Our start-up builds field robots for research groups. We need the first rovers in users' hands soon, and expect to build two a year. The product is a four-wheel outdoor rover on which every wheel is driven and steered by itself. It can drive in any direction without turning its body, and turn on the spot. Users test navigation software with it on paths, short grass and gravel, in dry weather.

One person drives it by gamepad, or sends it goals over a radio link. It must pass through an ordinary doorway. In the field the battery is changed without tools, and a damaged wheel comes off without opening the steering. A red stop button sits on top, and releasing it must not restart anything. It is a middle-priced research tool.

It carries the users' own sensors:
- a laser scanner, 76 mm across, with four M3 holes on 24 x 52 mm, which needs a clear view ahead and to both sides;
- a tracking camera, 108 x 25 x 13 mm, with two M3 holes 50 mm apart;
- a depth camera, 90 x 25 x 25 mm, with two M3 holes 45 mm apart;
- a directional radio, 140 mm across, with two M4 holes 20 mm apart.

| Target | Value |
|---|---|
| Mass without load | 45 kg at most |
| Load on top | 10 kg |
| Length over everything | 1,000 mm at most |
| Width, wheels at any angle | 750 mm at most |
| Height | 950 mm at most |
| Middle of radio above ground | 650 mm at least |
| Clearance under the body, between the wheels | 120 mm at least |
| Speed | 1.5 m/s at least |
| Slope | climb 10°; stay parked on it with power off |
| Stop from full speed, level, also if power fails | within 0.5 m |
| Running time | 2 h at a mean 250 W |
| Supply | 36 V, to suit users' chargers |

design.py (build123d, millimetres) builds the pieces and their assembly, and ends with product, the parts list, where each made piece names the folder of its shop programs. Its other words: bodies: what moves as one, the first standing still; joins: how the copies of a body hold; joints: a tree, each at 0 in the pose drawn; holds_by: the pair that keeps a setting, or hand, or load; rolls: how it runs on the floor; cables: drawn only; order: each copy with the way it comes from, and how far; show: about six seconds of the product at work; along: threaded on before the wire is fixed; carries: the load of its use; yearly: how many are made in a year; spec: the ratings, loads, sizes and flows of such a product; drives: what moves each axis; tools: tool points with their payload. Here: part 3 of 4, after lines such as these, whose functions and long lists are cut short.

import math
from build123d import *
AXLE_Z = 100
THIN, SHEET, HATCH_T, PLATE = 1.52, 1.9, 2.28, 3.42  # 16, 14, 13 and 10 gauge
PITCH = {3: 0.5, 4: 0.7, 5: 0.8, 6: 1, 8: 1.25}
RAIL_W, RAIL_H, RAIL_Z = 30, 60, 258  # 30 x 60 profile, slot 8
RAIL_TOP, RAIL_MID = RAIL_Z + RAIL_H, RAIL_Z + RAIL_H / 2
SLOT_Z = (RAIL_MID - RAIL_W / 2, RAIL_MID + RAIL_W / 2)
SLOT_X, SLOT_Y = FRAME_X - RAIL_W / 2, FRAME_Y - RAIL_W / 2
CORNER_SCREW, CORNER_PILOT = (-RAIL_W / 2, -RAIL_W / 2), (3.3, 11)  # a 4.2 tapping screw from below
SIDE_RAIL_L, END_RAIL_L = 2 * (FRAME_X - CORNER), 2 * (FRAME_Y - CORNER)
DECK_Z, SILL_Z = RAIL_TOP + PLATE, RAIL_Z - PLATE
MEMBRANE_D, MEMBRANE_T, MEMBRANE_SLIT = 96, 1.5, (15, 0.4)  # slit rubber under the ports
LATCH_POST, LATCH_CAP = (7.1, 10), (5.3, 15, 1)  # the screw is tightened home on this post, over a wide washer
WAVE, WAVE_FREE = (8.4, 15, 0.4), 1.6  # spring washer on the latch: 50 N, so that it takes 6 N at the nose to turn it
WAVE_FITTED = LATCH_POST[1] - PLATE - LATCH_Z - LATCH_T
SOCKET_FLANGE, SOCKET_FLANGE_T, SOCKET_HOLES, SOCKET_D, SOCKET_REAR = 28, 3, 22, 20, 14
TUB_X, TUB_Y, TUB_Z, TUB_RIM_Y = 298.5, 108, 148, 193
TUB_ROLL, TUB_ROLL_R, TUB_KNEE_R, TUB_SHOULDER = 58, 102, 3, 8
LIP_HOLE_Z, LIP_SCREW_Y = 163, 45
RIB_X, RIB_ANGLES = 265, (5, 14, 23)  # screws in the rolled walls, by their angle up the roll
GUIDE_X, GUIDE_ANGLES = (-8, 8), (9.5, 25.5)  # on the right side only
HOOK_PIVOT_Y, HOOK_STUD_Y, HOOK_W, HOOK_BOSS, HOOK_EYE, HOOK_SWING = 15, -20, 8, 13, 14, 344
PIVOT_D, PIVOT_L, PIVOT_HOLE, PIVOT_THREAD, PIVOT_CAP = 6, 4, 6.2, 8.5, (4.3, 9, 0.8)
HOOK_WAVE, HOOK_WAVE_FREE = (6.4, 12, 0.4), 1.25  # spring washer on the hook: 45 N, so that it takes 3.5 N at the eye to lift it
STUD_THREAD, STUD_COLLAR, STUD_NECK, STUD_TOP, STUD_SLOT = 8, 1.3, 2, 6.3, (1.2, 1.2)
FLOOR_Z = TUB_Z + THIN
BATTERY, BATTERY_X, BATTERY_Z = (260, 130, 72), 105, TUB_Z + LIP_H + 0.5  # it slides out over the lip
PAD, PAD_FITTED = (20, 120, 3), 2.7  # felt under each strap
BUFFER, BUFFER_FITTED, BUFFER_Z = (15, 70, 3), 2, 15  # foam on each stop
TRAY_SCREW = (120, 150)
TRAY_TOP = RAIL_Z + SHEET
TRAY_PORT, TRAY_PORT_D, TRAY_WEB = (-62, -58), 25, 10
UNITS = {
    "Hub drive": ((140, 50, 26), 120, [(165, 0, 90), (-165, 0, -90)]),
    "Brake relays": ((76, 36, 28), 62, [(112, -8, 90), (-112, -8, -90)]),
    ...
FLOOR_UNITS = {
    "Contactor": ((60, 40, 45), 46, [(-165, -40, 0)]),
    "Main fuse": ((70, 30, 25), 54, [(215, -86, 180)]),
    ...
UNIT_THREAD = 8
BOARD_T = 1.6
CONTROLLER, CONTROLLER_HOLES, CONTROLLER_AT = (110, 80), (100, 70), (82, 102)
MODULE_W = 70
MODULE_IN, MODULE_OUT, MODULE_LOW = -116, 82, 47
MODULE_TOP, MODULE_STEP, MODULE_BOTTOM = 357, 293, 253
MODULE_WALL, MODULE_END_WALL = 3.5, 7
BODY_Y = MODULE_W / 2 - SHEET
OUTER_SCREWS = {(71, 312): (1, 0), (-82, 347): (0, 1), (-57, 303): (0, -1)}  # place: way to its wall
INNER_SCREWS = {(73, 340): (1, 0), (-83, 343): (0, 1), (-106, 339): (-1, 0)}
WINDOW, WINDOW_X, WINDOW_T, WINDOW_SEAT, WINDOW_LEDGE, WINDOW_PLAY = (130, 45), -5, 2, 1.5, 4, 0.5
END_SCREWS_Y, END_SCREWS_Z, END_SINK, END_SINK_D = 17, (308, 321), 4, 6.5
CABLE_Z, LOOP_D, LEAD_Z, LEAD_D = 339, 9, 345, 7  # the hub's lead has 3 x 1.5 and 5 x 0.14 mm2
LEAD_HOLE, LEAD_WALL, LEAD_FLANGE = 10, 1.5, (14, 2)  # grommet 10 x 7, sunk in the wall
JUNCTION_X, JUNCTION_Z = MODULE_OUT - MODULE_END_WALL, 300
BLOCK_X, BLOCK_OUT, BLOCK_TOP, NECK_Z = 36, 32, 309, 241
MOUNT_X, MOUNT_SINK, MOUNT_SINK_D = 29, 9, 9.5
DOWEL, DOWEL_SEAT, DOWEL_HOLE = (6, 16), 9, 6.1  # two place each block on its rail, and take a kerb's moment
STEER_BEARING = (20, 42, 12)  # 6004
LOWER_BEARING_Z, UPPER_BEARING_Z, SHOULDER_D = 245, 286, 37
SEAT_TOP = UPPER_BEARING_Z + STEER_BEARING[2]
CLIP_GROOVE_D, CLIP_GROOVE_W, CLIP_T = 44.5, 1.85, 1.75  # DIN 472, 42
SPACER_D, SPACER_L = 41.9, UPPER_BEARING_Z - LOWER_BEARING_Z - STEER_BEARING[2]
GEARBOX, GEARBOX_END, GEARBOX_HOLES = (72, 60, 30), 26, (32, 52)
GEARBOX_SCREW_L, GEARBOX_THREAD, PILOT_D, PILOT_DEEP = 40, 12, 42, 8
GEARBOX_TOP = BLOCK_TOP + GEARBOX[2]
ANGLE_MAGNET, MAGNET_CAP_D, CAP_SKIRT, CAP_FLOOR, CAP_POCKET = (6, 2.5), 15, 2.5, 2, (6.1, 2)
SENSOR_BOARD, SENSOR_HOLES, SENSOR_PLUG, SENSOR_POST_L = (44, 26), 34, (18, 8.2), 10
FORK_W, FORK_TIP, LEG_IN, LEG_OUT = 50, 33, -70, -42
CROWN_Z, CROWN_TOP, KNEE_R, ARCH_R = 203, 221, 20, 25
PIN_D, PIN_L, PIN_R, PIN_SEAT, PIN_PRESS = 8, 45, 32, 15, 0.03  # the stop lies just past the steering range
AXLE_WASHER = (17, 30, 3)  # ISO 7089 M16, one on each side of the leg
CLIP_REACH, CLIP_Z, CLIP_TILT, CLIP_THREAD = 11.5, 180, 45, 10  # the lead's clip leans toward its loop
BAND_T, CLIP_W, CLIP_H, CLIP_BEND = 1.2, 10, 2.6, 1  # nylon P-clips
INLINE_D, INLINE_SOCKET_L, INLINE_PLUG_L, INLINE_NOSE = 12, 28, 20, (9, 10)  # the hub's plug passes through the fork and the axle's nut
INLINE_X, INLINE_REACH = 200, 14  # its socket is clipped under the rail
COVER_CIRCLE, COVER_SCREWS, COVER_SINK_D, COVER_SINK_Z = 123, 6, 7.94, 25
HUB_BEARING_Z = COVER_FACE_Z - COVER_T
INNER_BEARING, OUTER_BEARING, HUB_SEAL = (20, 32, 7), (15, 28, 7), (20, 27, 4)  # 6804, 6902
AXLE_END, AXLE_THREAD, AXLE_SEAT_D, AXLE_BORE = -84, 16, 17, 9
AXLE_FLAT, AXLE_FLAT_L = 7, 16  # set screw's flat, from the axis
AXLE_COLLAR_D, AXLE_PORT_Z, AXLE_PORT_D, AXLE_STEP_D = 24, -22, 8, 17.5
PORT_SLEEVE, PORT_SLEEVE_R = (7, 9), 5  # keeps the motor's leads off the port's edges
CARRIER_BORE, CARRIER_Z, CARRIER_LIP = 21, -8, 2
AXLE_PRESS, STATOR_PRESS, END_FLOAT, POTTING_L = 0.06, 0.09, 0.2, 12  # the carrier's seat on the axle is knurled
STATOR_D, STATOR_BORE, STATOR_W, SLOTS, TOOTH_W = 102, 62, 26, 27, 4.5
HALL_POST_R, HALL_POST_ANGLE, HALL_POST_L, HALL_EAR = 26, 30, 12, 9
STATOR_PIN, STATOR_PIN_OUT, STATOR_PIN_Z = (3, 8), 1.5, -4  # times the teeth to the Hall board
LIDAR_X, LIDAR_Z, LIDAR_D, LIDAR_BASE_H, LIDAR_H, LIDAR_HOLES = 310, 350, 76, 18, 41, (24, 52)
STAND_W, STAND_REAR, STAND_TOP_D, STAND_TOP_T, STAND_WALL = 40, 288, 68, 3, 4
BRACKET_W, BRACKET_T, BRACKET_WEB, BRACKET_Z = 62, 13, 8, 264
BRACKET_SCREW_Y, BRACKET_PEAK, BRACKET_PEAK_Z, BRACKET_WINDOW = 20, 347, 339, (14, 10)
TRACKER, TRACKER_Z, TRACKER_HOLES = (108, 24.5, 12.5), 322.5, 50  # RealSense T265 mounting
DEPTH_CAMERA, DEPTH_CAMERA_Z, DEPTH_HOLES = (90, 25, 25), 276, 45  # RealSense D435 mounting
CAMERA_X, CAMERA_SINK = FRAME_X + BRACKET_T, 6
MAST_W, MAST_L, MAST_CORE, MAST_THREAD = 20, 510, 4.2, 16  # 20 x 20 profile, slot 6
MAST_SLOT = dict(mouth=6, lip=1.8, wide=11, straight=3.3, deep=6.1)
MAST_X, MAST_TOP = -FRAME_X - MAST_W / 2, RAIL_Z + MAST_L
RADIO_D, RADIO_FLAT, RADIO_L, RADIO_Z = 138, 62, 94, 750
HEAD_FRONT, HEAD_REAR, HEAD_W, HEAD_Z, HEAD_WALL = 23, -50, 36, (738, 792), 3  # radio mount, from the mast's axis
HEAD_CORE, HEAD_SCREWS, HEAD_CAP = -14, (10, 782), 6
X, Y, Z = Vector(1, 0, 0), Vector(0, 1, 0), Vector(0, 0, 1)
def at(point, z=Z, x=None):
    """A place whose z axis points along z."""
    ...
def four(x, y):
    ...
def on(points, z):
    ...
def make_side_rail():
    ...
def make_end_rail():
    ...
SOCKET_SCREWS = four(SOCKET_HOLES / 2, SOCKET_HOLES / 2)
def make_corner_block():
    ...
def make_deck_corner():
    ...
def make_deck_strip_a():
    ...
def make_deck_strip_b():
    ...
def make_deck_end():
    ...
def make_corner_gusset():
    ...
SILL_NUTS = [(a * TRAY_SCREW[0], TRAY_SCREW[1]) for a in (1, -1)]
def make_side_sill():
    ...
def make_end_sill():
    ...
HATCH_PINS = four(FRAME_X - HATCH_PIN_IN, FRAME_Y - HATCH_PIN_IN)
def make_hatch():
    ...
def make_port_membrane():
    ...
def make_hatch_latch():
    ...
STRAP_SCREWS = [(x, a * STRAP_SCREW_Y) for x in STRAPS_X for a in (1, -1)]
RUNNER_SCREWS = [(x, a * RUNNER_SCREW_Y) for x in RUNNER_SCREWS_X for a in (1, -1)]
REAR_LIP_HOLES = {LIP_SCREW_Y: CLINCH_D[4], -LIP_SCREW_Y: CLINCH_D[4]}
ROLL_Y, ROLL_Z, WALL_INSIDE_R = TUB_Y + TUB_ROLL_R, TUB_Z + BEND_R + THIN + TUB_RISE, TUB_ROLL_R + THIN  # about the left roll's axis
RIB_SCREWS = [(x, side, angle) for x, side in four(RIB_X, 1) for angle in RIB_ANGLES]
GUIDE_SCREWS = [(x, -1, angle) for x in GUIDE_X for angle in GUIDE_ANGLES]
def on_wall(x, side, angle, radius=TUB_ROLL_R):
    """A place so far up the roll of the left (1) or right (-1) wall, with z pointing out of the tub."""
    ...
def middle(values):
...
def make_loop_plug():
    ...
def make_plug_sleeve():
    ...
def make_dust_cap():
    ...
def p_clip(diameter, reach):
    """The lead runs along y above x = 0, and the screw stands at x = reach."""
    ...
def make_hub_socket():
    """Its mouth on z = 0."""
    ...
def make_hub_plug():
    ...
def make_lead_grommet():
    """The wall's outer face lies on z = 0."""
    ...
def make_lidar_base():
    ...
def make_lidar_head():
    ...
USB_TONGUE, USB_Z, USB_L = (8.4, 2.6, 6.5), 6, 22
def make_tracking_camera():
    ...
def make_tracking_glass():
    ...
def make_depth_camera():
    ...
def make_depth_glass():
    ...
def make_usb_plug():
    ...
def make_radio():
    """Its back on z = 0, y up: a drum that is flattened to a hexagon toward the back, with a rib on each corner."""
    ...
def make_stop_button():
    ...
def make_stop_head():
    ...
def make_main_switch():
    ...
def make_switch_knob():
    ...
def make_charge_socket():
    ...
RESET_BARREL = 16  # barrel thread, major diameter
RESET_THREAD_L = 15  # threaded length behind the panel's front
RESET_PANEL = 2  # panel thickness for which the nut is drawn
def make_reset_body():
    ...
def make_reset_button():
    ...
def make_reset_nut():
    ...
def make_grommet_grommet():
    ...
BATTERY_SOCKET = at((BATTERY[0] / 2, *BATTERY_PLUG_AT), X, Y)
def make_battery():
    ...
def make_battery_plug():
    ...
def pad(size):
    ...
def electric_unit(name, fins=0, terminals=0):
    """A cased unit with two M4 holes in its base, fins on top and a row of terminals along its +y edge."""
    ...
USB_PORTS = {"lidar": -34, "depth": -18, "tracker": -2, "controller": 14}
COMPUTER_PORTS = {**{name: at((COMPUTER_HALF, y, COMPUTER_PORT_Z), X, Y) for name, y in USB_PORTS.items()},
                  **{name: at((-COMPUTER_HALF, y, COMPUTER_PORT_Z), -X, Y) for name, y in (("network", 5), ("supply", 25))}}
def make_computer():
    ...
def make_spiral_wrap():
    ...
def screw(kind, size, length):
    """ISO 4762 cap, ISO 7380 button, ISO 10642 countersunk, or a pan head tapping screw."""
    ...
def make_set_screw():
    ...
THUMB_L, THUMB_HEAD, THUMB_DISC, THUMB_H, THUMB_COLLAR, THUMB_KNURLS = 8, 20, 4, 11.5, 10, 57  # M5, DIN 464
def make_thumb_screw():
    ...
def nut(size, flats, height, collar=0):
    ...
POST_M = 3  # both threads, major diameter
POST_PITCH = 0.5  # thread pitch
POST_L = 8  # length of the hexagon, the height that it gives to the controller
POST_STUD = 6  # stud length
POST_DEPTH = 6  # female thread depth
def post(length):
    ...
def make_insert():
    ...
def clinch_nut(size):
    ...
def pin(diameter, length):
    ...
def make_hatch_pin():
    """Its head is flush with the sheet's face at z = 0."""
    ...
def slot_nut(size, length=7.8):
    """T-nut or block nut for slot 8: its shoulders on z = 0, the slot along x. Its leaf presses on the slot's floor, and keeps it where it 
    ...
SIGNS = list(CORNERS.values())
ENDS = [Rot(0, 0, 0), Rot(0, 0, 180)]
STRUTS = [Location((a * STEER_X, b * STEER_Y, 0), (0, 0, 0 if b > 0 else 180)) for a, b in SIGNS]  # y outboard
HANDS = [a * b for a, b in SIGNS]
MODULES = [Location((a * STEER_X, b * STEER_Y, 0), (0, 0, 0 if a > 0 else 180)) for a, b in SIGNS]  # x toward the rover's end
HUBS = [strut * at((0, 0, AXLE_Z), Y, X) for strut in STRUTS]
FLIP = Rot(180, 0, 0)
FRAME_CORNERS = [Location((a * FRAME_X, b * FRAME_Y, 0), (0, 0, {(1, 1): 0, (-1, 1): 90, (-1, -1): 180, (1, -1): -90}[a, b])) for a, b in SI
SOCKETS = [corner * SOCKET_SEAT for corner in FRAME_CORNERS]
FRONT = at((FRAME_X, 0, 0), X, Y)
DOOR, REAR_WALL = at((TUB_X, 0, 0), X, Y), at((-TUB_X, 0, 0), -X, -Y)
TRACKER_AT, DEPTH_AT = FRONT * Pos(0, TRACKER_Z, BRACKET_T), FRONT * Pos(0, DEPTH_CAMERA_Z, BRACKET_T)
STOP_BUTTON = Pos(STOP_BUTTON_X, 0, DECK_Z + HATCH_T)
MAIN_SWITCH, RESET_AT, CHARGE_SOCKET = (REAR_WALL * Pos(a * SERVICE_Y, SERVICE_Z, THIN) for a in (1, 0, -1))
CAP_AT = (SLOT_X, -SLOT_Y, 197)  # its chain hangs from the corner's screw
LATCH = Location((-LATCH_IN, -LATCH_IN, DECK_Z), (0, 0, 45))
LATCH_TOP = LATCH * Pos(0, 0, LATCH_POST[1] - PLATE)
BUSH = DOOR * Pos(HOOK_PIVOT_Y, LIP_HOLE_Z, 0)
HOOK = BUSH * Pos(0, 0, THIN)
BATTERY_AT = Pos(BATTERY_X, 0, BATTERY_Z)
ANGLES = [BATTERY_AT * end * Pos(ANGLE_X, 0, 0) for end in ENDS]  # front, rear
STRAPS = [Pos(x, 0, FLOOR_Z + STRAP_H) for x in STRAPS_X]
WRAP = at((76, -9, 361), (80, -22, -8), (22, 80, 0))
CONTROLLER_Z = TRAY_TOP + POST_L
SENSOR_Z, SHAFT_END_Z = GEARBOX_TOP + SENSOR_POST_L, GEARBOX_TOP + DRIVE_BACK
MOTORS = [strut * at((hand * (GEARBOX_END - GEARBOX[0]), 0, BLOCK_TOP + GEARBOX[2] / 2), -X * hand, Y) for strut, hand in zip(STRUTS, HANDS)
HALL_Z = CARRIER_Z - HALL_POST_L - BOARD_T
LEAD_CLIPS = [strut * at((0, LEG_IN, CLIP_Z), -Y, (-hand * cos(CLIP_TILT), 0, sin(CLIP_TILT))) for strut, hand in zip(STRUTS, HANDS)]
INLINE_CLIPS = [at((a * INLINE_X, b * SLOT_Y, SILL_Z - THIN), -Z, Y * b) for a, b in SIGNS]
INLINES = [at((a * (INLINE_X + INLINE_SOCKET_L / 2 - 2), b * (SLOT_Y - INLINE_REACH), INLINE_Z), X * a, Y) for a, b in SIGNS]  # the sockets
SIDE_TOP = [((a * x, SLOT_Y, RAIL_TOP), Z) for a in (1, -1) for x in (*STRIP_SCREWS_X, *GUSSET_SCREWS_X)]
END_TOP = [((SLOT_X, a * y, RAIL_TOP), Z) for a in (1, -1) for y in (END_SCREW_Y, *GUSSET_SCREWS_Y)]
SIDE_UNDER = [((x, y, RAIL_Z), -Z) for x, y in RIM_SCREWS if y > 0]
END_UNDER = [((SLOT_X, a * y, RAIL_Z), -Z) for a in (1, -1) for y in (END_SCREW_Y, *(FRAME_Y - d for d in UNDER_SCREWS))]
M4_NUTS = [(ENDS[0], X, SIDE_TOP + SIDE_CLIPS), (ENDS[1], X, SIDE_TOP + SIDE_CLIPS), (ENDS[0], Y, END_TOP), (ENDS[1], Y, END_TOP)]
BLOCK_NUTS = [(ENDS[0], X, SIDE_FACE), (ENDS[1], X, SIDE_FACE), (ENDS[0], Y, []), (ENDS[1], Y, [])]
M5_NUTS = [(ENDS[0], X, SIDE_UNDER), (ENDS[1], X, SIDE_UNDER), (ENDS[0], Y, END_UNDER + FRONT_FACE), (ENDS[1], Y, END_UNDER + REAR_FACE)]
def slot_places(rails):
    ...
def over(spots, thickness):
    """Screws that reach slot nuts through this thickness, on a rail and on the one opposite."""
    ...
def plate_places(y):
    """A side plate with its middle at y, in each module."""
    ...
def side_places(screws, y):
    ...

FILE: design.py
def unit_places(name):
    z = TRAY_TOP if name in UNITS else FLOOR_Z
    return [Location((x, y, z), (0, 0, turn)) for x, y, turn in {**UNITS, **FLOOR_UNITS}[name][2]]


def copies(part, places, *within):
    """The part at each place, or at each spot within each place."""
    return [place * spot * part for place in places for spot in within or [Pos()]]


if __name__ == "__main__":
    insert, panel_nut, usb_plug, wall_screw = make_insert(), nut(22, 26, 2.5), make_usb_plug(), screw("TAPPING", 2.9, 9.5)
    assembly = Compound(children=[
        *copies(make_side_rail(), ENDS, at((0, SLOT_Y, RAIL_MID), X, Y)),  # Side rail
        *copies(make_end_rail(), ENDS, at((SLOT_X, 0, RAIL_MID), Y, -X)),  # End rail
        *copies(slot_nut(4), slot_places(M4_NUTS)),  # Slot nut M4
        *copies(slot_nut(5), slot_places(M5_NUTS)),  # Slot nut M5
        *copies(slot_nut(5, 16), slot_places(BLOCK_NUTS)),  # Block nut
        *copies(make_corner_block(), FRAME_CORNERS),  # Corner block
        *copies(make_deck_corner(), FRAME_CORNERS, Pos(0, 0, RAIL_TOP)),  # Deck corner
        *copies(make_deck_strip_a(), ENDS, Pos(0, 0, RAIL_TOP)),  # Deck strip A
        *copies(make_deck_strip_b(), ENDS, Pos(0, 0, RAIL_TOP)),  # Deck strip B
        *copies(make_deck_end(), ENDS, Pos(0, 0, RAIL_TOP)),  # Deck end
        *copies(screw("ISO10642", 4, 10), over(SIDE_TOP + END_TOP, PLATE)),  # Deck screw
        *copies(make_corner_gusset(), FRAME_CORNERS, Pos(0, 0, SILL_Z)),  # Corner gusset
        *copies(screw("TAPPING", 4.2, 13), FRAME_CORNERS, at((*CORNER_SCREW, SILL_Z), -Z)),  # Corner screw
        *copies(make_side_sill(), ENDS, Pos(0, 0, SILL_Z)),  # Side sill
        *copies(make_end_sill(), ENDS, Pos(0, 0, SILL_Z)),  # End sill
        *copies(screw("ISO7380", 5, 10), over(END_UNDER, PLATE)),  # Sill screw
        Pos(0, 0, DECK_Z) * make_hatch(),  # Hatch-1
        *copies(make_hatch_pin(), [Pos(p) for p in on(HATCH_PINS, DECK_Z + HATCH_T)]),  # Hatch pin
        Pos(0, 0, DECK_Z - MEMBRANE_T) * make_port_membrane(),  # Port membrane-1
        *copies(make_hatch_latch(), FRAME_CORNERS, LATCH),  # Hatch latch
        *copies(spring_washer(WAVE, WAVE_FITTED), FRAME_CORNERS, LATCH_TOP),  # Latch washer
        *copies(ring(*LATCH_CAP), FRAME_CORNERS, LATCH_TOP),  # Latch cap washer
        *copies(screw("ISO7380", 5, 8), FRAME_CORNERS, LATCH_TOP * Pos(0, 0, LATCH_CAP[2])),  # Latch screw
        *copies(ring(5, *LATCH_POST), FRAME_CORNERS, LATCH * Pos(0, 0, -PLATE)),  # Latch nut
        STOP_BUTTON * make_stop_button(),  # Stop button-1
        STOP_BUTTON * make_stop_head(),  # Stop head-1
        *copies(panel_nut, [STOP_BUTTON * Pos(0, 0, -HATCH_T) * FLIP, MAIN_SWITCH * Pos(0, 0, -THIN) * FLIP]),  # Panel nut
        *copies(make_loop_socket(), SOCKETS),  # Loop socket
        *copies(screw("TAPPING", 2.9, 9.5), SOCKETS, *[Pos(x, y, SOCKET_FLANGE_T) for x, y in SOCKET_SCREWS]),  # Socket screw
        *copies(make_loop_plug(), SOCKETS),  # Loop plug
        *copies(make_plug_sleeve(), SOCKETS),  # Plug sleeve
        Pos(CAP_AT) * make_dust_cap(),  # Dust cap-1

        Pos(0, 0, TUB_Z) * make_tub(),  # Tub-1
        *copies(screw("ISO7380", 5, 12), over(SIDE_UNDER, PLATE + THIN)),  # Tub screw
        *copies(make_wall_rib(), [on_wall(x, side, middle(RIB_ANGLES), WALL_INSIDE_R) for x, side in four(RIB_X, 1)]),  # Wall rib
        *copies(wall_screw, [on_wall(*p, TUB_ROLL_R - 0.03) for p in RIB_SCREWS]),  # Rib screw
        on_wall(0, -1, middle(GUIDE_ANGLES), WALL_INSIDE_R) * make_lead_guide(),  # Lead guide-1
        *copies(wall_screw, [on_wall(*p, TUB_ROLL_R - 0.03) for p in GUIDE_SCREWS]),  # Guide screw
        DOOR * make_battery_door(),  # Battery door-1
        BUSH * make_hook_bush(),  # Hook bush-1
        HOOK * make_door_hook(),  # Door hook-1
        DOOR * Pos(HOOK_STUD_Y, LIP_HOLE_Z, 0) * make_hook_stud(),  # Hook stud-1
        HOOK * Pos(0, 0, THIN) * FLIP * spring_washer(HOOK_WAVE, PIVOT_L - 2 * THIN),  # Hook spring-1
        BUSH * Pos(0, 0, PIVOT_L) * ring(*PIVOT_CAP),  # Hook washer-1
        BUSH * Pos(0, 0, PIVOT_L + PIVOT_CAP[2]) * screw("ISO7380", 4, 8),  # Hook screw-1
        DOOR * Pos(HOOK_STUD_Y, LIP_HOLE_Z, -THIN) * FLIP * nut(4, 7, 3.2, 1.8),  # Hook nut-1
        REAR_WALL * make_service_panel(),  # Service panel-1

        *copies(screw("ISO7380", 4, 6), [REAR_WALL * Pos(y, LIP_HOLE_Z, THIN) for y in REAR_LIP_HOLES]),  # Panel screw
        *copies(clinch_nut(4), [REAR_WALL * Pos(y, LIP_HOLE_Z, -THIN) for y in REAR_LIP_HOLES], FLIP),  # Lip nut
        MAIN_SWITCH * make_main_switch(),  # Main switch-1
        MAIN_SWITCH * make_switch_knob(),  # Switch knob-1
        CHARGE_SOCKET * make_charge_socket(),  # Charge socket-1
        RESET_AT * make_reset_body(),  # Reset button-1
        RESET_AT * make_reset_button(),  # Reset cap-1
        RESET_AT * Pos(0, 0, RESET_PANEL - THIN) * make_reset_nut(),  # Reset nut-1
        CHARGE_SOCKET * Pos(0, 0, -THIN) * FLIP * nut(16, 19, 2.5),  # Socket nut-1
        Pos(0, 0, BATTERY_Z - THIN) * make_battery_runner(),  # Battery runner-1
        *copies(screw("ISO7380", 4, 8), [at(p, -Z) for p in on(RUNNER_SCREWS, TUB_Z)]),  # Runner screw
        *copies(clinch_nut(4), [Pos(p) for p in on(RUNNER_SCREWS, FLOOR_Z + THIN)]),  # Runner nut
        *copies(make_battery_stop(), ANGLES),  # Battery stop
        *copies(pad(BUFFER), ANGLES, at((0, 0, BUFFER_Z), X, Z)),  # Battery buffer
        *copies(clinch_nut(5), [at(p, -Z) for p in on(ANGLE_NUTS, BATTERY_Z - THIN)]),  # Battery stop nut
        Pos(*ANGLE_NUTS[0], BATTERY_Z + SHEET) * make_thumb_screw(),  # Thumb screw-1
        Pos(*ANGLE_NUTS[1], BATTERY_Z + SHEET) * screw("ISO7380", 5, 8),  # Battery stop screw-1
        BATTERY_AT * make_battery(),  # Battery-1
        BATTERY_AT * BATTERY_SOCKET * make_battery_plug(),  # Battery plug-1
        *copies(make_battery_strap(), STRAPS),  # Battery strap
        *copies(pad(PAD), STRAPS),  # Battery pad
        *copies(screw("ISO7380", 4, 8), [at(p, -Z) for p in on(STRAP_SCREWS, TUB_Z)]),  # Strap screw
        *copies(clinch_nut(4), [Pos(p) for p in on(STRAP_SCREWS, FLOOR_Z + THIN)]),  # Strap nut
        *copies(electric_unit("Contactor", terminals=4), unit_places("Contactor")),  # Contactor
        *copies(electric_unit("Main fuse", terminals=2), unit_places("Main fuse")),  # Main fuse
        *copies(electric_unit("Live fuse", terminals=2), unit_places("Live fuse")),  # Live fuse
        *copies(electric_unit("Charge fuse", terminals=2), unit_places("Charge fuse")),  # Charge fuse
        *copies(electric_unit("Converter 12 V", 7, 4), unit_places("Converter 12 V")),  # Converter 12 V
        *copies(screw("ISO7380", 4, 8), [at(p, -Z) for p in on(unit_screws(FLOOR_UNITS), TUB_Z)]),  # Floor screw

        Pos(0, 0, RAIL_Z) * make_electronics_tray(),  # Electronics tray-1
        *copies(screw("ISO7380", 4, 8), [Pos(p) for p in on(four(*TRAY_SCREW), TRAY_TOP)]),  # Tray screw
        *copies(clinch_nut(4), ENDS, *[at(p, -Z) for p in on(SILL_NUTS, SILL_Z)]),  # Tray nut
        Pos(*TRAY_PORT, TRAY_TOP) * make_grommet_grommet(),  # Grommet-1
        *copies(electric_unit("Hub drive", 16, 10), unit_places("Hub drive")),  # Hub drive
        *copies(electric_unit("Brake relays", terminals=6), unit_places("Brake relays")),  # Brake relays
        *copies(electric_unit("Steering drive", 8, 6), unit_places("Steering drive")),  # Steering drive
        *copies(electric_unit("Converter 24 V", 9, 4), unit_places("Converter 24 V")),  # Converter 24 V
        *copies(make_computer(), unit_places("Computer")),  # Computer
        *copies(usb_plug, unit_places("Computer"), *[COMPUTER_PORTS[name] for name in USB_PORTS]),  # Computer plug
        *copies(electric_unit("Fuse block", terminals=8), unit_places("Fuse block")),  # Fuse block
        *copies(electric_unit("Network injector", terminals=2), unit_places("Network injector")),  # Network injector
        *copies(screw("ISO7380", 4, 8), [at(p, -Z) for p in on(unit_screws(UNITS), RAIL_Z)]),  # Unit screw
        *copies(post(POST_L), [Pos(p) for p in on(CONTROLLER_POSTS, TRAY_TOP)]),  # Controller post
        *copies(nut(3, 5.5, 2.4), [at(p, -Z) for p in on(CONTROLLER_POSTS, RAIL_Z)]),  # Post nut
        Pos(*CONTROLLER_AT, CONTROLLER_Z) * make_controller_board(),  # Controller board-1
        *copies(screw("ISO7380", 3, 6), [Pos(p) for p in on(CONTROLLER_POSTS, CONTROLLER_Z + BOARD_T)]),  # Controller screw

        *copies(make_bearing_block(), STRUTS),  # Bearing block
        *copies(pin(*DOWEL), STRUTS, *[at((x, DOWEL_SEAT - BODY_Y, z), -Y) for x, z in DOWELS]),  # Block dowel
        *copies(screw("ISO4762", 5, 65), STRUTS, *[at((x, BLOCK_OUT - MOUNT_SINK, z), Y) for x, z in MOUNT_SCREWS]),  # Block screw
        *copies(outer_ring(STEER_BEARING), STRUTS, Pos(0, 0, LOWER_BEARING_Z), Pos(0, 0, UPPER_BEARING_Z)),  # Steering bearing
        *copies(inner_ring(STEER_BEARING), STRUTS, Pos(0, 0, LOWER_BEARING_Z), Pos(0, 0, UPPER_BEARING_Z)),  # Steering race
        *copies(make_bearing_spacer(), STRUTS, Pos(0, 0, UPPER_BEARING_Z - SPACER_L)),  # Bearing spacer
        *copies(make_shaft_sleeve(), STRUTS, Pos(0, 0, UPPER_BEARING_Z - SPACER_L)),  # Shaft sleeve
        *copies(make_circlip(), STRUTS, Pos(0, 0, LOWER_BEARING_Z - CLIP_T)),  # Circlip
        *copies(make_steering_shaft(), STRUTS),  # Steering shaft
        *copies(make_v_ring(), STRUTS, Pos(0, 0, NECK_Z)),  # V-ring
        *copies(make_shaft_nut(), STRUTS, Pos(0, 0, SEAT_TOP)),  # Shaft nut
        *copies(make_gearbox(), MODULES, Pos(0, 0, BLOCK_TOP)),  # Gearbox
        *copies(make_steering_motor(), MOTORS),  # Steering motor
        *copies(make_motor_plug(), MOTORS, MOTOR_SOCKET),  # Motor plug
        *copies(make_gearbox_shaft(), STRUTS, Pos(0, 0, BLOCK_TOP)),  # Gearbox shaft
        *copies(screw("ISO4762", 4, GEARBOX_SCREW_L), STRUTS, *[Pos(p) for p in on(GEARBOX_SCREWS, GEARBOX_TOP)]),  # Gearbox screw
        *copies(make_magnet_cap(), STRUTS, Pos(0, 0, SHAFT_END_Z)),  # Magnet cap
        *copies(pin(*ANGLE_MAGNET), STRUTS, Pos(0, 0, SHAFT_END_Z + CAP_FLOOR)),  # Angle magnet
        *copies(post(SENSOR_POST_L), MODULES, *[Pos(p) for p in on(SENSOR_POSTS, GEARBOX_TOP)]),  # Sensor post
        *copies(make_angle_board(), MODULES, Pos(0, 0, SENSOR_Z + BOARD_T) * FLIP),  # Angle board
        *copies(screw("ISO7380", 3, 6), MODULES, *[Pos(p) for p in on(SENSOR_POSTS, SENSOR_Z + BOARD_T)]),  # Sensor screw
        *copies(make_module_body_a(), [s for s, hand in zip(STRUTS, HANDS) if hand > 0]),  # Module body A
        *copies(make_module_body_b(), [s for s, hand in zip(STRUTS, HANDS) if hand < 0]),  # Module body B
        *copies(make_module_window(), MODULES, Pos(WINDOW_X, 0, MODULE_TOP - WINDOW_SEAT)),  # Module window
        *copies(make_junction_box(), MODULES, Pos(JUNCTION_X, 0, JUNCTION_Z)),  # Junction box
        *copies(screw("ISO4762", 3, 10), MODULES, *[at((MODULE_OUT - END_SINK, y, z), X) for y, z in JUNCTION_SCREWS]),  # Junction screw
        *copies(make_lead_grommet(), MODULES, at((MODULE_IN + MODULE_WALL - LEAD_WALL, 0, LEAD_Z), -X)),  # Lead grommet
        *copies(insert, side_places(OUTER_SCREWS, BODY_Y)),  # Outer insert
        *copies(insert, side_places(INNER_SCREWS, -BODY_Y)),  # Inner insert
        *copies(make_outer_plate(), plate_places(BODY_Y + SHEET / 2)),  # Outer plate
        *copies(make_inner_plate(), plate_places(-BODY_Y - SHEET / 2)),  # Inner plate
        *copies(screw("ISO7380", 3, 6), side_places(OUTER_SCREWS, MODULE_W / 2)),  # Outer screw
        *copies(screw("ISO7380", 3, 6), side_places(INNER_SCREWS, -MODULE_W / 2)),  # Inner screw

        *copies(make_fork(), STRUTS),  # Fork
        *copies(pin(PIN_D, PIN_L), STRUTS, Pos(0, -PIN_R, CROWN_TOP - PIN_SEAT)),  # Stop pin
        *copies(screw("ISO10642", 6, 30), STRUTS, *[at(p, -Z) for p in on(FLANGE_SCREWS, CROWN_Z)]),  # Fork screw
        *copies(make_set_screw(), STRUTS, at((AXLE_FLAT + 16, LEG_MID, AXLE_Z), X)),  # Axle set screw
        *copies(p_clip(LEAD_D, CLIP_REACH), LEAD_CLIPS, Pos(-CLIP_REACH, 0, 0)),  # Lead clip
        *copies(screw("ISO7380", 4, 10), STRUTS, at((0, LEG_IN - CLIP_H, CLIP_Z), -Y)),  # Clip screw
        *copies(make_hub_socket(), INLINES),  # Hub socket
        *copies(make_hub_plug(), INLINES),  # Hub plug
        *copies(p_clip(INLINE_D, INLINE_REACH), INLINE_CLIPS, Pos(-INLINE_REACH, 0, 0)),  # Socket clip
        *copies(screw("ISO7380", 4, 12), INLINE_CLIPS, Pos(0, 0, CLIP_H)),  # Socket clip screw
        *copies(make_hub_axle(), HUBS),  # Hub axle
        *copies(ring(LEAD_D, AXLE_BORE - 0.04, POTTING_L), HUBS, Pos(0, 0, AXLE_END)),  # Axle potting
        *copies(ring(PORT_SLEEVE[0], AXLE_PORT_D - 0.04, PORT_SLEEVE[1]), HUBS, at((PORT_SLEEVE_R, 0, AXLE_PORT_Z), X)),  # Axle sleeve
        *copies(ring(*AXLE_WASHER), HUBS, Pos(0, 0, LEG_OUT) * FLIP),  # Shoulder washer
        *copies(ring(*AXLE_WASHER), HUBS, Pos(0, 0, LEG_IN) * FLIP),  # Axle washer
        *copies(nut(AXLE_THREAD, 24, 8), HUBS, Pos(0, 0, LEG_IN - AXLE_WASHER[2]) * FLIP),  # Axle nut
        *copies(make_stator_carrier(), HUBS),  # Stator carrier
        *copies(pin(*STATOR_PIN), HUBS, at((0, STATOR_PIN_SEAT - STATOR_BORE / 2, STATOR_PIN_Z), -Y)),  # Stator pin
        *copies(make_stator(), HUBS),  # Stator
        *copies(make_winding(), HUBS),  # Winding
        *copies(post(HALL_POST_L), HUBS, *[at(p, -Z) for p in on(HALL_POSTS, CARRIER_Z)]),  # Hall post
        *copies(make_hall_board(), HUBS, Pos(0, 0, HALL_Z)),  # Hall board
        *copies(screw("ISO7380", 3, 6), HUBS, *[at(p, -Z) for p in on(HALL_POSTS, HALL_Z)]),  # Hall screw
        *copies(make_magnet_ring(), HUBS),  # Magnet ring
        *copies(make_wheel_rim(), HUBS, FLIP),  # Wheel rim
        *copies(make_tyre(), HUBS),  # Tyre
        *copies(make_outer_cover(), HUBS),  # Outer cover
        *copies(make_inner_cover(), HUBS, FLIP),  # Inner cover
        *copies(screw("ISO7380", 4, 12), HUBS, *[side * Pos(p) for side in (Pos(), FLIP) for p in on(COVER_HOLES, COVER_SINK_Z)]),  # Cover screw
        *copies(outer_ring(OUTER_BEARING), HUBS, Pos(0, 0, HUB_BEARING_Z)),  # Outer bearing
        *copies(inner_ring(OUTER_BEARING), HUBS, Pos(0, 0, HUB_BEARING_Z)),  # Outer race
        *copies(outer_ring(INNER_BEARING), HUBS, FLIP * Pos(0, 0, HUB_BEARING_Z)),  # Inner bearing
        *copies(inner_ring(INNER_BEARING), HUBS, FLIP * Pos(0, 0, HUB_BEARING_Z)),  # Inner race
        *copies(ring(*HUB_SEAL), HUBS, FLIP * Pos(0, 0, AXLE_TOP + 0.2)),  # Hub seal

        FRONT * make_camera_bracket(),  # Camera bracket-1
        *copies(screw("ISO4762", 5, 14), [FRONT * Pos(p) for p in on(BRACKET_SCREWS, BRACKET_WEB)]),  # Bracket screw
        *copies(screw("ISO4762", 3, 10), [FRONT * Pos(p) for p in on(CAMERA_SCREWS, CAMERA_SINK)], FLIP),  # Camera screw
        TRACKER_AT * make_tracking_camera(),  # Tracking camera-1
        TRACKER_AT * Pos(0, 0, TRACKER[2]) * make_tracking_glass(),  # Tracking glass-1
        TRACKER_AT * at((-TRACKER[0] / 2, 0, USB_Z), -X, Y) * usb_plug,  # Tracking plug-1
        DEPTH_AT * make_depth_camera(),  # Depth camera-1
        DEPTH_AT * Pos(0, 0, DEPTH_CAMERA[2]) * make_depth_glass(),  # Depth glass-1
        DEPTH_AT * at((-DEPTH_CAMERA[0] / 2, 0, USB_Z), -X, Y) * usb_plug,  # Depth plug-1
        Pos(LIDAR_X, 0, 0) * make_lidar_stand(),  # Lidar stand-1
        FRONT * Pos(0, BRACKET_PEAK_Z, 0) * insert,  # Stand insert-1
        FRONT * Pos(0, BRACKET_PEAK_Z, BRACKET_WEB) * screw("ISO4762", 3, 12),  # Stand screw-1
        Pos(LIDAR_X, 0, LIDAR_Z) * make_lidar_base(),  # Lidar base-1
        Location((LIDAR_X, 0, LIDAR_Z), (0, 0, 130)) * make_lidar_head(),  # Lidar head-1
        *copies(screw("ISO7380", 3, 8), [at((LIDAR_X + x, y, LIDAR_Z - STAND_TOP_T), -Z) for x, y in LIDAR_SCREWS]),  # Lidar screw
        WRAP * make_spiral_wrap(),  # Spiral wrap-1
        Pos(MAST_X, 0, RAIL_Z) * make_mast(),  # Mast-1
        *copies(screw("ISO4762", 5, 20), [at((MAST_X - MAST_W / 2 + MAST_SLOT["deep"], 0, z), -X) for z in SLOT_Z]),  # Mast screw
        Pos(MAST_X, 0, 0) * make_radio_mount(),  # Radio mount-1
        Pos(MAST_X, 0, MAST_TOP + HEAD_CAP) * screw("ISO4762", 5, 20),  # Mount screw-1
        at((MAST_X + HEAD_FRONT, 0, RADIO_Z), X, Y) * make_radio(),  # Radio-1
        *copies(screw("ISO4762", 4, 45), [at((MAST_X + HEAD_CORE, y, z), -X) for y, z in RADIO_SCREWS]),  # Radio screw
    ])


# ================================================================ product
def made(name, material, finish):
    return {name: {"folder": name.lower().replace(" ", "_"), "material": material, "finish": finish}}


def bought(name, what, material=None, finish=None, grams=None, threads=None, **more):
    given = {"material": material, "finish": finish, "grams": grams, "threads": threads}
    return {name: {"bought": what, **{k: v for k, v in given.items() if v}, **more}}


def thread(size, start, end, male=False, pitch=None):
    return {"male": male, "d": size, "pitch": pitch or PITCH[size], "from": list(start), "to": list(end)}


def base_threads(places, size, depth, z=0):
    return [thread(size, (x, y, z), (x, y, z + depth)) for x, y in places]


def electric(name, what, finish, grams):
    span = {**UNITS, **FLOOR_UNITS}[name][1]
    return bought(name, what, "aluminium" if "plastic" not in finish else "PA6", finish, grams, base_threads([(span / 2, 0), (-span / 2, 0)], 4, UNIT_THREAD))


BAR, PANEL, PROFILE = "aluminium 6061-T6", "aluminium 5052-H32", "aluminium 6063-T6"
GREY, DARK, PALE, BLACK = "#70787a paint", "#3f4543 paint", "#c3ccc4 paint", "#1b1d1e paint"
GEARMOTOR = "worm gear motor 24 V 35 W, 30 rpm, 5 N m, 10 N m peak, self-locking, two 12 mm shaft ends"
HUB_STATOR = "wound hub motor stator 102 x 26, 27 slots, 36 V 250 W, 5 N m, 12 N m peak"
LIDAR = "2D laser scanner 360 degrees with its brushless spin motor, 76 x 41, USB 5 V 0.6 A"
PLUG = "circular cable plug 20 mm, 14 pins (5 power 20 A, 9 signal), keyed, IP67"
STOP = "emergency stop button 22 mm, 36 mm head, twist release, 1 NC, 3 A"
SWITCH, RESET = "rotary battery switch 48 V 100 A, 22 mm panel hole", "panel push button 16 mm, momentary, flush, 3 A"
INLINE = "for a hub motor's lead, in-line, 12 mm, 9 pins (3 power 20 A, 6 signal), keyed, IP66"
TRACKING, DEPTH = "stereo tracking camera 108 x 25 x 13, USB 5 V 1.5 W", "stereo depth camera 90 x 25 x 25, USB 5 V 3.5 W"
# Screws and nuts in metal threads on the modules, forks, wheels and latches go in with medium threadlocker.
SCREWS = {
    "Deck screw": "ISO10642 M4x10", "Sill screw": "ISO7380 M5x10", "Tub screw": "ISO7380 M5x12", "Socket screw": "TAPPING 2.9x9.5",
    "Hook screw": "ISO7380 M4x8", "Panel screw": "ISO7380 M4x6", "Strap screw": "ISO7380 M4x8", "Floor screw": "ISO7380 M4x8",
    "Tray screw": "ISO7380 M4x8", "Unit screw": "ISO7380 M4x8", "Controller screw": "ISO7380 M3x6", "Sensor screw": "ISO7380 M3x6",
    "Block screw": "ISO4762 M5x65", "Gearbox screw": f"ISO4762 M4x{GEARBOX_SCREW_L}", "Fork screw": "ISO10642 M6x30", "Axle set screw": "ISO4026 M8x16",
    "Cover screw": "ISO7380 M4x12", "Camera screw": "ISO4762 M3x10", "Lidar screw": "ISO7380 M3x8", "Mast screw": "ISO4762 M5x20",
    "Mount screw": "ISO4762 M5x20", "Radio screw": "ISO4762 M4x45", "Hook nut": "ISO10511 M4",
    "Post nut": "ISO4032 M3", "Corner screw": "TAPPING 4.2x13", "Guide screw": "TAPPING 2.9x9.5", "Hook washer": "ISO7089 M4",
    "Runner screw": "ISO7380 M4x8", "Battery stop screw": "ISO7380 M5x8", "Hall screw": "ISO7380 M3x6", "Socket clip screw": "ISO7380 M4x12",
}
STANDARD = {
    "Lip nut": "CLINCH M4", "Strap nut": "CLINCH M4", "Tray nut": "CLINCH M4", "Latch nut": "STANDOFF M5x10", "Shoulder washer": "ISO7089 M16",
    "Axle washer": "ISO7089 M16", "Outer insert": "INSERT M3x5", "Inner insert": "INSERT M3x5", "Stand insert": "INSERT M3x5",
    "Steering bearing": "BEARING 6004", "Steering race": "BEARING 6004", "Outer bearing": "BEARING 6902", "Outer race": "BEARING 6902",
    "Inner bearing": "BEARING 6804", "Inner race": "BEARING 6804", "Runner nut": "CLINCH M4", "Battery stop nut": "CLINCH M5",
    "Block dowel": "ISO2338 {}x{}".format(*DOWEL), "Stator pin": "ISO2338 {}x{}".format(*STATOR_PIN),
}
BLACK_SCREWS = {
    "Latch screw": "ISO7380 M5x8", "Outer screw": "ISO7380 M3x6", "Inner screw": "ISO7380 M3x6", "Junction screw": "ISO4762 M3x10", "Clip screw": "ISO7380 M4x10",
    "Bracket screw": "ISO4762 M5x14", "Stand screw": "ISO4762 M3x12", "Axle nut": "ISO4035 M16x1.5", "Stop pin": f"ISO2338 {PIN_D}x{PIN_L}",
    "Rib screw": "TAPPING 2.9x9.5",
}
POSTS = {"Controller post": (POST_L, 1.7), "Sensor post": (SENSOR_POST_L, 2.1), "Hall post": (HALL_POST_L, 2.6)}  # length, grams
PANEL_THREAD = [thread(22, (0, 0, 0), (0, 0, -12), male=True, pitch=1)]
PIECES = {
    **made("Side rail", PROFILE, "aluminium"), **made("End rail", PROFILE, "aluminium"), **made("Mast", PROFILE, "aluminium"),
    **made("Corner block", "ASA", "black plastic"), **made("Deck corner", PANEL, "aluminium"), **made("Corner gusset", PANEL, "aluminium"),
    **made("Deck strip A", PANEL, PALE), **made("Deck strip B", PANEL, PALE), **made("Deck end", PANEL, PALE),
    **made("Side sill", PANEL, "aluminium"), **made("End sill", PANEL, "aluminium"),
    **made("Hatch", PANEL, "#5d666c paint"), **made("Hatch latch", "ASA", "#7b8386 plastic"),
    **made("Tub", PANEL, DARK), **made("Battery door", PANEL, DARK), **made("Service panel", PANEL, DARK),
    **made("Door hook", "stainless steel 304", "stainless steel"), **made("Battery strap", PANEL, "aluminium"), **made("Electronics tray", PANEL, "aluminium"),
    "Hook stud": {**made("Hook stud", "stainless steel 303", "stainless steel")["Hook stud"], "threads": [thread(4, (0, 0, -STUD_RELIEF[1]), (0, 0, -STUD_THREAD), male=True)]},
    **made("Port membrane", "rubber EPDM", "black rubber"), **made("Shaft sleeve", BAR, "aluminium"),
    **made("Hook bush", "stainless steel 303", "stainless steel"), **made("Battery runner", PANEL, "aluminium"), **made("Battery stop", PANEL, "aluminium"),
    **made("Wall rib", "ASA", "black plastic"), **made("Lead guide", "ASA", "black plastic"), **made("Magnet cap", BAR, "aluminium"),
    **made("Controller board", "FR4", "green plastic"), **made("Angle board", "FR4", "green plastic"), **made("Hall board", "FR4", "green plastic"),
    **made("Bearing block", BAR, BLACK), **made("Bearing spacer", BAR, "aluminium"), **made("Steering shaft", "steel C45", BLACK),
    **made("Module body A", "ASA", "#484d50 plastic"), **made("Module body B", "ASA", "#484d50 plastic"), **made("Module window", "acrylic", "#c9d6de plastic"),
    **made("Outer plate", PANEL, GREY), **made("Inner plate", PANEL, GREY), **made("Fork", BAR, BLACK),
    **made("Hub axle", "steel C45", "zinc steel"), **made("Stator carrier", BAR, "aluminium"), **made("Wheel rim", BAR, "aluminium"),
    **made("Outer cover", BAR, "#2a2d2f paint"), **made("Inner cover", BAR, "#2a2d2f paint"),
    **made("Camera bracket", "ASA", "#8a9194 plastic"), **made("Lidar stand", "ASA", "#8a9194 plastic"), **made("Radio mount", "ASA", "white plastic"),
    **{name: {"bought": what} for name, what in STANDARD.items()},
    **{name: {"bought": what, "finish": "stainless steel"} for name, what in SCREWS.items()},
    **{name: {"bought": what, "finish": "blackened steel"} for name, what in BLACK_SCREWS.items()},
    **{k: v for size in (4, 5) for k, v in bought(f"Slot nut M{size}", f"T-nut with spring leaf for profile 30, slot 8, M{size}, steel", "mild steel", "zinc steel", 3.6,
                                                  [thread(size, (0, 0, 1.6), (0, 0, -4.2))]).items()},
    **bought("Block nut", "slide-in block nut 16 x 16 with spring leaf for profile 30, slot 8, M5, steel", "mild steel", "zinc steel", 8.5, [thread(5, (0, 0, 1.6), (0, 0, -4.2))]),
    **{k: v for name, (length, grams) in POSTS.items() for k, v in bought(
        name, f"male-female hexagon standoff M3 x {length} + {POST_STUD}, 5.5 across flats, brass", "brass", "brass", grams,
        [thread(POST_M, (0, 0, -1.5 * POST_PITCH), (0, 0, -POST_STUD), male=True), thread(POST_M, (0, 0, length), (0, 0, length - POST_DEPTH))]).items()},
    **bought("Panel nut", "hex lock nut M22x1, 26 across flats, 2.5 high", "brass", "nickel", 4, [thread(22, (0, 0, 0), (0, 0, 2.5), pitch=1)]),
    **bought("Socket nut", "hex lock nut M16x1, 19 across flats, 2.5 high", "brass", "nickel", 2.4, [thread(16, (0, 0, 0), (0, 0, 2.5), pitch=1)]),
    **bought("Shaft nut", "bearing lock nut DIN 981 KM4, M20x1, 32 x 6", "steel", "blackened steel", 20, [thread(20, (0, 0, 0), (0, 0, 6), pitch=1)]),
    **bought("Circlip", "bore circlip DIN 472 42 x 1.75, groove 44.5 x 1.85", "spring steel", "blackened steel", 5.4, flexible=True),
    **bought("Latch washer", f"curved spring washer 8.4 x 15 x 0.4, {WAVE_FREE} free, 50 N at {WAVE_FITTED:.1f}", "stainless spring steel 301", "blackened steel", 0.4, flexible=True),
    **bought("Latch cap washer", "large or penny washer ISO7093 M5, 15 x 1, black zinc steel", "mild steel", "blackened steel", 1.2),
    **bought("Hook spring", f"curved spring washer 6.4 x 12 x 0.4, {HOOK_WAVE_FREE} free, 45 N at {PIVOT_L - 2 * THIN:.2f}", "stainless spring steel 301", "stainless steel", 0.25, flexible=True),
    **bought("Hatch pin", "self-clinching pilot pin 5 x 8 with a flush head, for a 5.5 hole", "stainless steel 303", "blackened steel", 1.3),
    **bought("Thumb screw", "knurled thumb screw M5 x 8, with collar, head 20 x 11.5", "stainless steel 303", "stainless steel", 15.2, [thread(5, (0, 0, 0), (0, 0, -THUMB_L), male=True)]),
    **bought("Angle magnet", "diametrically magnetised disc magnet 6 x 2.5, N35H", "neodymium", "nickel", 0.5),
    **bought("V-ring", "V-ring seal for a 40 mm shaft, 7 high, NBR", "rubber NBR", "black rubber", 3),
    **bought("Hub seal", "rotary shaft seal 20 x 27 x 4, NBR", "rubber NBR", "black rubber", 2),
    **bought("Grommet", "rubber grommet for a 25 mm hole, 25 x 19, 2 mm panel", "rubber", "black rubber", 3, flexible=True),
    **bought("Lead grommet", "rubber grommet for a 10 mm hole, 10 x 7, 1.5 mm panel", "rubber", "black rubber", 0.68, flexible=True),
    **bought("Axle potting", "neutral-cure silicone sealant", "silicone", "black rubber", 0.4),
    **bought("Axle sleeve", "silicone cable sleeve 7 x 8, cut to 9", "silicone", "black rubber", 0.12),
    **bought("Battery pad", "self-adhesive felt tape 20 x 3, cut to 120", "felt", "black rubber", 1.5),
    **bought("Battery buffer", "self-adhesive EPDM foam tape 15 x 3, cut to 70", "foam", "black rubber", 0.5),
    **bought("Battery plug", "XT90 battery plug, 2 poles, 45 A, 90 A peak, keyed", "PA6", "yellow plastic", 9),
    **bought("Spiral wrap", "spiral cable wrap 8 to 10 mm, polyethylene, cut to 85", "HDPE", "black plastic", 1, flexible=True),
    **bought("Lead clip", "nylon P-clip 7 mm, 10 wide, M4, black", "PA6", "black plastic", 0.7, flexible=True),
    **bought("Socket clip", "nylon P-clip 12 mm, 10 wide, M4, black", "PA6", "black plastic", 0.95, flexible=True),
    **bought("Hub socket", f"socket {INLINE}", "PA6", "black plastic", 7), **bought("Hub plug", f"plug {INLINE}", "PA6", "black plastic", 6),
    **bought("Motor plug", "2-pin latching plug, 7.5 A, keyed", "PA6", "white plastic", 1.5), **bought("Computer plug", "USB plug on its lead", "PVC", "black plastic", 4),

    **bought("Gearbox", GEARMOTOR, "aluminium", "zinc alloy", 400, base_threads(SENSOR_POSTS, 3, -UNIT_THREAD, GEARBOX[2])),
    **bought("Steering motor", GEARMOTOR, "steel", "nickel", 230), **bought("Gearbox shaft", GEARMOTOR, "steel", "steel", 47),
    **bought("Junction box", "cable junction box with lid, 14 terminals 24 A, four cord grips", "PA6", "grey plastic", 35,
             [thread(3, (0, y, z - JUNCTION_Z), (-UNIT_THREAD, y, z - JUNCTION_Z)) for y, z in JUNCTION_SCREWS]),
    **bought("Tyre", "solid cellular scooter tyre 200 x 56 for a 132 mm rim", "rubber NR", "black rubber", 560),
    **bought("Stator", HUB_STATOR, "electrical steel", "steel", 620), **bought("Winding", HUB_STATOR, "copper", "copper", 300),
    **bought("Magnet ring", "hub motor rotor ring 115 x 34, 30 neodymium magnets on a steel band", "steel", "nickel", 485),
    **bought("Loop socket", "circular flange socket 20 mm, 14 pins (5 power 20 A, 9 signal), keyed, IP67", "PA6", "black plastic", 16,
             [thread(SOCKET_D, (0, 0, 5), (0, 0, 14), male=True, pitch=1)]),
    **bought("Loop plug", PLUG, "PA6", "black plastic", 24, [thread(SOCKET_D, (0, 0, 6), (0, 0, 14), pitch=1)]), **bought("Plug sleeve", PLUG, "PA6", "#e0482a plastic", 5),
    **bought("Dust cap", "dust cap for a 20 mm socket, on a bead chain", "PA6", "black plastic", 3),
    **bought("Stop button", STOP, "steel", "chrome", 35, PANEL_THREAD), **bought("Stop head", STOP, "PA6", "red plastic", 9),
    **bought("Main switch", SWITCH, "PA6", "black plastic", 60, PANEL_THREAD), **bought("Switch knob", SWITCH, "PA6", "red plastic", 6),
    **bought("Reset button", RESET, "stainless steel 304", "stainless steel", 13.7, [thread(RESET_BARREL, (0, 0, 0), (0, 0, -RESET_THREAD_L), male=True, pitch=1)]),
    **bought("Reset cap", RESET, "stainless steel 304", "stainless steel", 2.3),
    **bought("Reset nut", RESET, "nickel brass", "nickel", 2.4, [thread(RESET_BARREL, (0, 0, -RESET_PANEL), (0, 0, -RESET_PANEL - 3), pitch=1)]),
    **bought("Charge socket", "charge socket for a 16 mm hole, 2 shrouded female contacts, 42 V 5 A", "zinc", "nickel", 12, [thread(16, (0, 0, 0), (0, 0, -12), male=True, pitch=1)]),
    **bought("Battery", "lithium-ion pack 36 V 20 Ah, 60 A, with protection board, balancing, thermistor and pull loop", "PVC", "blue plastic", 3600),
    **electric("Contactor", "DC contactor 48 V 80 A, coil 12 V 3 W", "black plastic", 160),
    **electric("Main fuse", "MIDI fuse 58 V 60 A in its holder", "black plastic", 45),
    **electric("Live fuse", "blade fuse 58 V 5 A in its holder", "black plastic", 15),
    **electric("Charge fuse", "blade fuse 58 V 5 A in its holder", "black plastic", 15),
    **electric("Fuse block", "blade fuse block 58 V 100 A with lid, 6 ways on two buses, with negative bar", "black plastic", 90),
    **electric("Hub drive", "dual brushless motor drive 12-56 V, 2 x 20 A, Hall inputs, CAN", "black paint", 190),
    **electric("Brake relays", "cased block of 4 changeover relays 30 A, coils 12 V 0.9 W", "black plastic", 110),
    **electric("Steering drive", "dual DC motor drive 6-34 V, 2 x 7.5 A, serial", "black paint", 60),
    **electric("Converter 24 V", "DC-DC converter 36 V to 24 V 15 A", "aluminium", 260),
    **electric("Converter 12 V", "DC-DC converter 36 V to 12 V 6 A", "aluminium", 110),
    **electric("Computer", "fanless computer 12 V 20 W, USB 3 and Ethernet", "dark grey paint", 380),
    **electric("Network injector", "passive PoE injector with converter, 12 V in, 24 V 0.5 A out", "white plastic", 40),
    **bought("Lidar base", LIDAR, "ABS", "#26282b plastic", 110, base_threads(LIDAR_SCREWS, 3, 6)), **bought("Lidar head", LIDAR, "ABS", "#26282b plastic", 80),
    **bought("Tracking camera", TRACKING, "aluminium", "#596164 paint", 52, base_threads([(a * TRACKER_HOLES / 2, 0) for a in (1, -1)], 3, 4)),
    **bought("Depth camera", DEPTH, "aluminium", "aluminium", 68, base_threads([(a * DEPTH_HOLES / 2, 0) for a in (1, -1)], 3, 4)),
    **bought("Tracking glass", TRACKING, "glass", "black plastic", 3), **bought("Depth glass", DEPTH, "glass", "black plastic", 4),
    **bought("Tracking plug", "USB 3 plug on its lead", "PVC", "#1f7fe0 plastic", 4), **bought("Depth plug", "USB-C plug on its lead", "PVC", "black plastic", 4),
    **bought("Radio", "outdoor directional 5 GHz radio, 140 mm, PoE 24 V 7 W", "ASA", "white plastic", 380, base_threads([(y, z - RADIO_Z) for y, z in RADIO_SCREWS], 4, 10)),
}


def nth(name, k, per=1):
    """The copies of a piece at corner k, of which each corner has so many."""
    return [f"{name}-{k * per + n + 1}" for n in range(per)]


def each(name, count):
    return nth(name, 0, count)


def at_corner(k, counts):
    return [copy for name, per in counts.items() for copy in nth(name, k, per)]


def one(*names):
    return dict.fromkeys(names, 1)


def body_of(k):
    return f"Module body {'A' if HANDS[k] > 0 else 'B'}-{HANDS[:k + 1].count(HANDS[k])}"


FORK_PIECES = {**one("Fork", "Steering shaft", "V-ring", "Shaft nut", "Gearbox shaft", "Angle magnet", "Stop pin", "Axle set screw", "Lead clip", "Clip screw", "Hub axle",
                     "Axle washer", "Axle nut", "Stator carrier", "Stator", "Winding", "Hall board", "Outer race", "Inner race",
                     "Shaft sleeve", "Shoulder washer", "Axle potting", "Axle sleeve", "Magnet cap", "Stator pin"), "Steering race": 2, "Fork screw": 4, "Hall post": 2, "Hall screw": 2}
WHEEL_PIECES = {**one("Wheel rim", "Tyre", "Magnet ring", "Outer cover", "Inner cover", "Outer bearing", "Inner bearing", "Hub seal"), "Cover screw": 2 * COVER_SCREWS}
CORNER_JOINS = [
    ("Stop pin", "Fork", "press"), ("V-ring", "Steering shaft", "press"), ("Magnet cap", "Gearbox shaft", "glue"), ("Stator carrier", "Hub axle", "press"),
    ("Stator", "Stator carrier", "press"), ("Stator pin", "Stator carrier", "press"), ("Outer race", "Hub axle", "press"), ("Inner race", "Hub axle", "press"),
    ("Magnet ring", "Wheel rim", "glue"), ("Tyre", "Wheel rim", "press"), ("Outer bearing", "Outer cover", "press"), ("Inner bearing", "Inner cover", "press"),
    ("Hub seal", "Inner cover", "press"), ("Axle potting", "Hub axle", "glue"), ("Angle magnet", "Magnet cap", "glue"), ("Motor plug", "Steering motor", "press"),
    ("Axle sleeve", "Hub axle", "glue"), ("Hub plug", "Hub socket", "press"), ("Hub socket", "Socket clip", "clamp"),
]


CLINCHED = [*((nut_, "Tub-1") for nut_ in each("Lip nut", 2)), *zip(each("Latch nut", 4), each("Deck corner", 4)), *((pin_, "Hatch-1") for pin_ in each("Hatch pin", 4)),
            *((nut_, "Battery runner-1") for nut_ in each("Runner nut", 4) + each("Battery stop nut", 2)),
            *((nut_, f"{sheet}-{k + 1}") for name, sheet in (("Strap nut", "Battery strap"), ("Tray nut", "Side sill")) for k in (0, 1) for nut_ in nth(name, k, 2))]


def corner_joins(k):
    return [*([*nth(a, k), *nth(b, k), how] for a, b, how in CORNER_JOINS),
            *([insert_, body_of(k), "press"] for insert_ in at_corner(k, {"Outer insert": 3, "Inner insert": 3})),
            *([dowel, *nth("Bearing block", k), "press"] for dowel in nth("Block dowel", k, 2)),
            [*nth("Module window", k), body_of(k), "glue"]]


# ---------------------------------------------------------------- order of assembly
def put(names, way=None, travel=60):
    names = [names] if isinstance(names, str) else names
    return {"put": names} if way is None else {"put": names, "from": list(way), "travel": travel}


def group(name, *steps):
    return {"group": name, "steps": list(steps)}


def rail_steps(k, name, along):
    def nuts(piece, rails):
        first = sum(len(spots) for _, _, spots in rails[:k])
        return [f"{piece}-{first + n + 1}" for n in range(len(rails[k][2]))]
    return [put(name), put(nuts("Slot nut M4", M4_NUTS) + nuts("Slot nut M5", M5_NUTS) + nuts("Block nut", BLOCK_NUTS), along, SIDE_RAIL_L + 20)]


def corner_steps(k, name):
    a, b = SIGNS[k]
    out, end = Y * b, X * a
    here = lambda *names: at_corner(k, one(*names))
    lower, upper = ([nth(n, k, 2)[level] for n in ("Steering bearing", "Steering race")] for level in (0, 1))
    cover_screws, socket_way = nth("Cover screw", k, 2 * COVER_SCREWS), SOCKETS[k].z_axis.direction
    return [
        group(f"{name} stator", put(here("Stator carrier")), put(here("Stator pin"), Z, 20), put(here("Stator", "Winding"), -out), put(nth("Hall post", k, 2), -out),
              put(here("Hall board"), -out), put(nth("Hall screw", k, 2), -out)),
        group(f"{name} inner cover", put(here("Inner cover")), put(here("Inner bearing", "Inner race"), out), put(here("Hub seal"), -out)),
        group(f"{name} outer cover", put(here("Outer cover")), put(here("Outer bearing", "Outer race"), -out)),
        group(f"{name} rotor", put(here("Wheel rim")), put(here("Magnet ring"), -out), put(here("Tyre"), out), put(f"@{name} outer cover", out), put(cover_screws[:COVER_SCREWS], out, 30)),
        # The rotor is lowered over the stator on a screw press, which holds the axle and the cover on one axis against the magnets' pull
        group(f"{name} wheel", put(here("Hub axle")), put(here("Axle sleeve"), X * b, 20), put(f"@{name} stator", out, 80), put(f"@{name} rotor", out, 80), put(f"@{name} inner cover", -out, 80),
              put(cover_screws[COVER_SCREWS:], -out, 30), {"put": here("Axle potting"), "in_place": "poured"}),
        group(f"{name} fork", put(here("Fork")), put(here("Stop pin"), Z), put(here("Shoulder washer"), out, 20)),
        group(f"{name} shaft", put(here("Steering shaft")), put(here("V-ring"), Z, 90)),
        group(f"{name} housing", put(body_of(k)), put(nth("Outer insert", k, 3), out, 20), put(nth("Inner insert", k, 3), -out, 20), put(here("Module window"), Z, 20), put(here("Lead grommet"), -end, 20),
              {"put": here("Junction box"), "path": [list(-end * 20), list(out * 70)]}, put(nth("Junction screw", k, 4), end, 20)),
        group(f"{name} module", put(here("Bearing block")), put(nth("Block dowel", k, 2), -out, 20), put(upper, -Z, 80), put(here("Bearing spacer", "Shaft sleeve"), -Z),
              put(lower, -Z), put(here("Circlip"), -Z),
              put(f"@{name} shaft", -Z, 90), put(here("Shaft nut"), Z), put(here("Gearbox", "Steering motor", "Gearbox shaft"), Z), put(nth("Gearbox screw", k, 4), Z),
              put(here("Magnet cap"), Z), put(here("Angle magnet"), Z), put(nth("Sensor post", k, 2), Z), put(here("Angle board"), Z), put(nth("Sensor screw", k, 2), Z),
              {"put": [f"@{name} housing"], "path": [list(Z * 6), list(out * 90)]}, {"put": here("Motor plug"), "path": [list(end * 9), list(out * 40)]},
              put(here("Inner plate"), -out), put(nth("Inner screw", k, 3), -out),
              put(f"@{name} fork", -Z), put(nth("Fork screw", k, 4), -Z), put(f"@{name} wheel", out, 140), put(here("Axle washer"), -out, 20), put(here("Axle nut"), -out, 20),
              put(here("Axle set screw"), X * b, 30), put(here("Lead clip"), -out), put(here("Clip screw"), -out)),
        put(f"@{name} module", out, 140), put(nth("Block screw", k, 4), out, 90), put(here("Outer plate"), out), put(nth("Outer screw", k, 3), out),
        group(f"{name} hub socket", put(here("Socket clip")), put(here("Hub socket"), -end, 30)),
        {"put": [f"@{name} hub socket"], "path": [list(-Z * 10), list(-end * 100), list(out * 120)]}, put(here("Socket clip screw"), -Z, 30),
        {"put": here("Hub plug"), "path": [list(end * 80), list(-Z * 120)]}, put(here("Loop plug", "Plug sleeve"), socket_way, 30),
    ]


TRAY_UNITS = [copy for name, (_, _, places) in UNITS.items() for copy in each(name, len(places))]
ORDER = [
    group("left rail", *rail_steps(0, "Side rail-1", X)), group("right rail", *rail_steps(1, "Side rail-2", X)),
    group("front rail", *rail_steps(2, "End rail-1", Y), put("Corner block-1", Y), put("Corner block-2", -Y)),
    group("rear rail", *rail_steps(3, "End rail-2", Y), put("Corner block-3", Y), put("Corner block-4", -Y)),
    put("@front rail"), put("@left rail", -X), put("@right rail", -X), put("@rear rail", -X),
    put(each("Corner gusset", 4), -Z), put(each("End sill", 2), -Z), put(each("Sill screw", 2 * len(END_UNDER)) + each("Corner screw", 4), -Z),
    *(step for k in (0, 1) for step in (group(f"sill {k + 1}", put(nth("Side sill", k)), put(nth("Tray nut", k, 2), -Z)), put(f"@sill {k + 1}", -Z))),
    *(step for k, socket in enumerate(SOCKETS) for step in (put(nth("Loop socket", k), socket.z_axis.direction), put(nth("Socket screw", k, 4), socket.z_axis.direction))),
    *(group(f"strap {k + 1}", put(nth("Battery strap", k)), put(nth("Strap nut", k, 2), Z, 110), put(nth("Battery pad", k), -Z, 110)) for k in (0, 1)),
    *(group(f"{name} stop", put(nth("Battery stop", k)), put(nth("Battery buffer", k), way, 20)) for k, (name, way) in enumerate((("front", -X), ("rear", X)))),
    group("runner", put("Battery runner-1"), put(each("Runner nut", 4), Z), put(each("Battery stop nut", 2), -Z), put("@rear stop", Z), put("Battery stop screw-1", Z)),
    group("tub", put("Tub-1"), put(each("Lip nut", 2), X), put("Hook stud-1", X), put("Hook nut-1", -X),
          put(each("Wall rib", 4) + ["Lead guide-1"], Z, 120),
          *(put(f"{name}-{n + 1}", on_wall(*p).z_axis.direction, 30) for name, screws in (("Rib screw", RIB_SCREWS), ("Guide screw", GUIDE_SCREWS)) for n, p in enumerate(screws)),
          put("Service panel-1", -X), put(each("Panel screw", 2), -X),
          put(["Main switch-1", "Switch knob-1"], -X), put("Panel nut-2", X), put("Charge socket-1", -X), put(["Reset button-1", "Reset cap-1"], -X), put(["Socket nut-1", "Reset nut-1"], X, 40),
          put([f"{name}-1" for name in FLOOR_UNITS], Z, 120), put(each("Floor screw", 2 * len(FLOOR_UNITS)), -Z),
          put("@runner", Z, 120), put(each("Runner screw", 4), -Z), put("@strap 1", Z, 120), put("@strap 2", Z, 120), put(each("Strap screw", 4), -Z)),
    put("@tub", -Z), put(each("Tub screw", 2 * len(SIDE_UNDER)), -Z, 20),
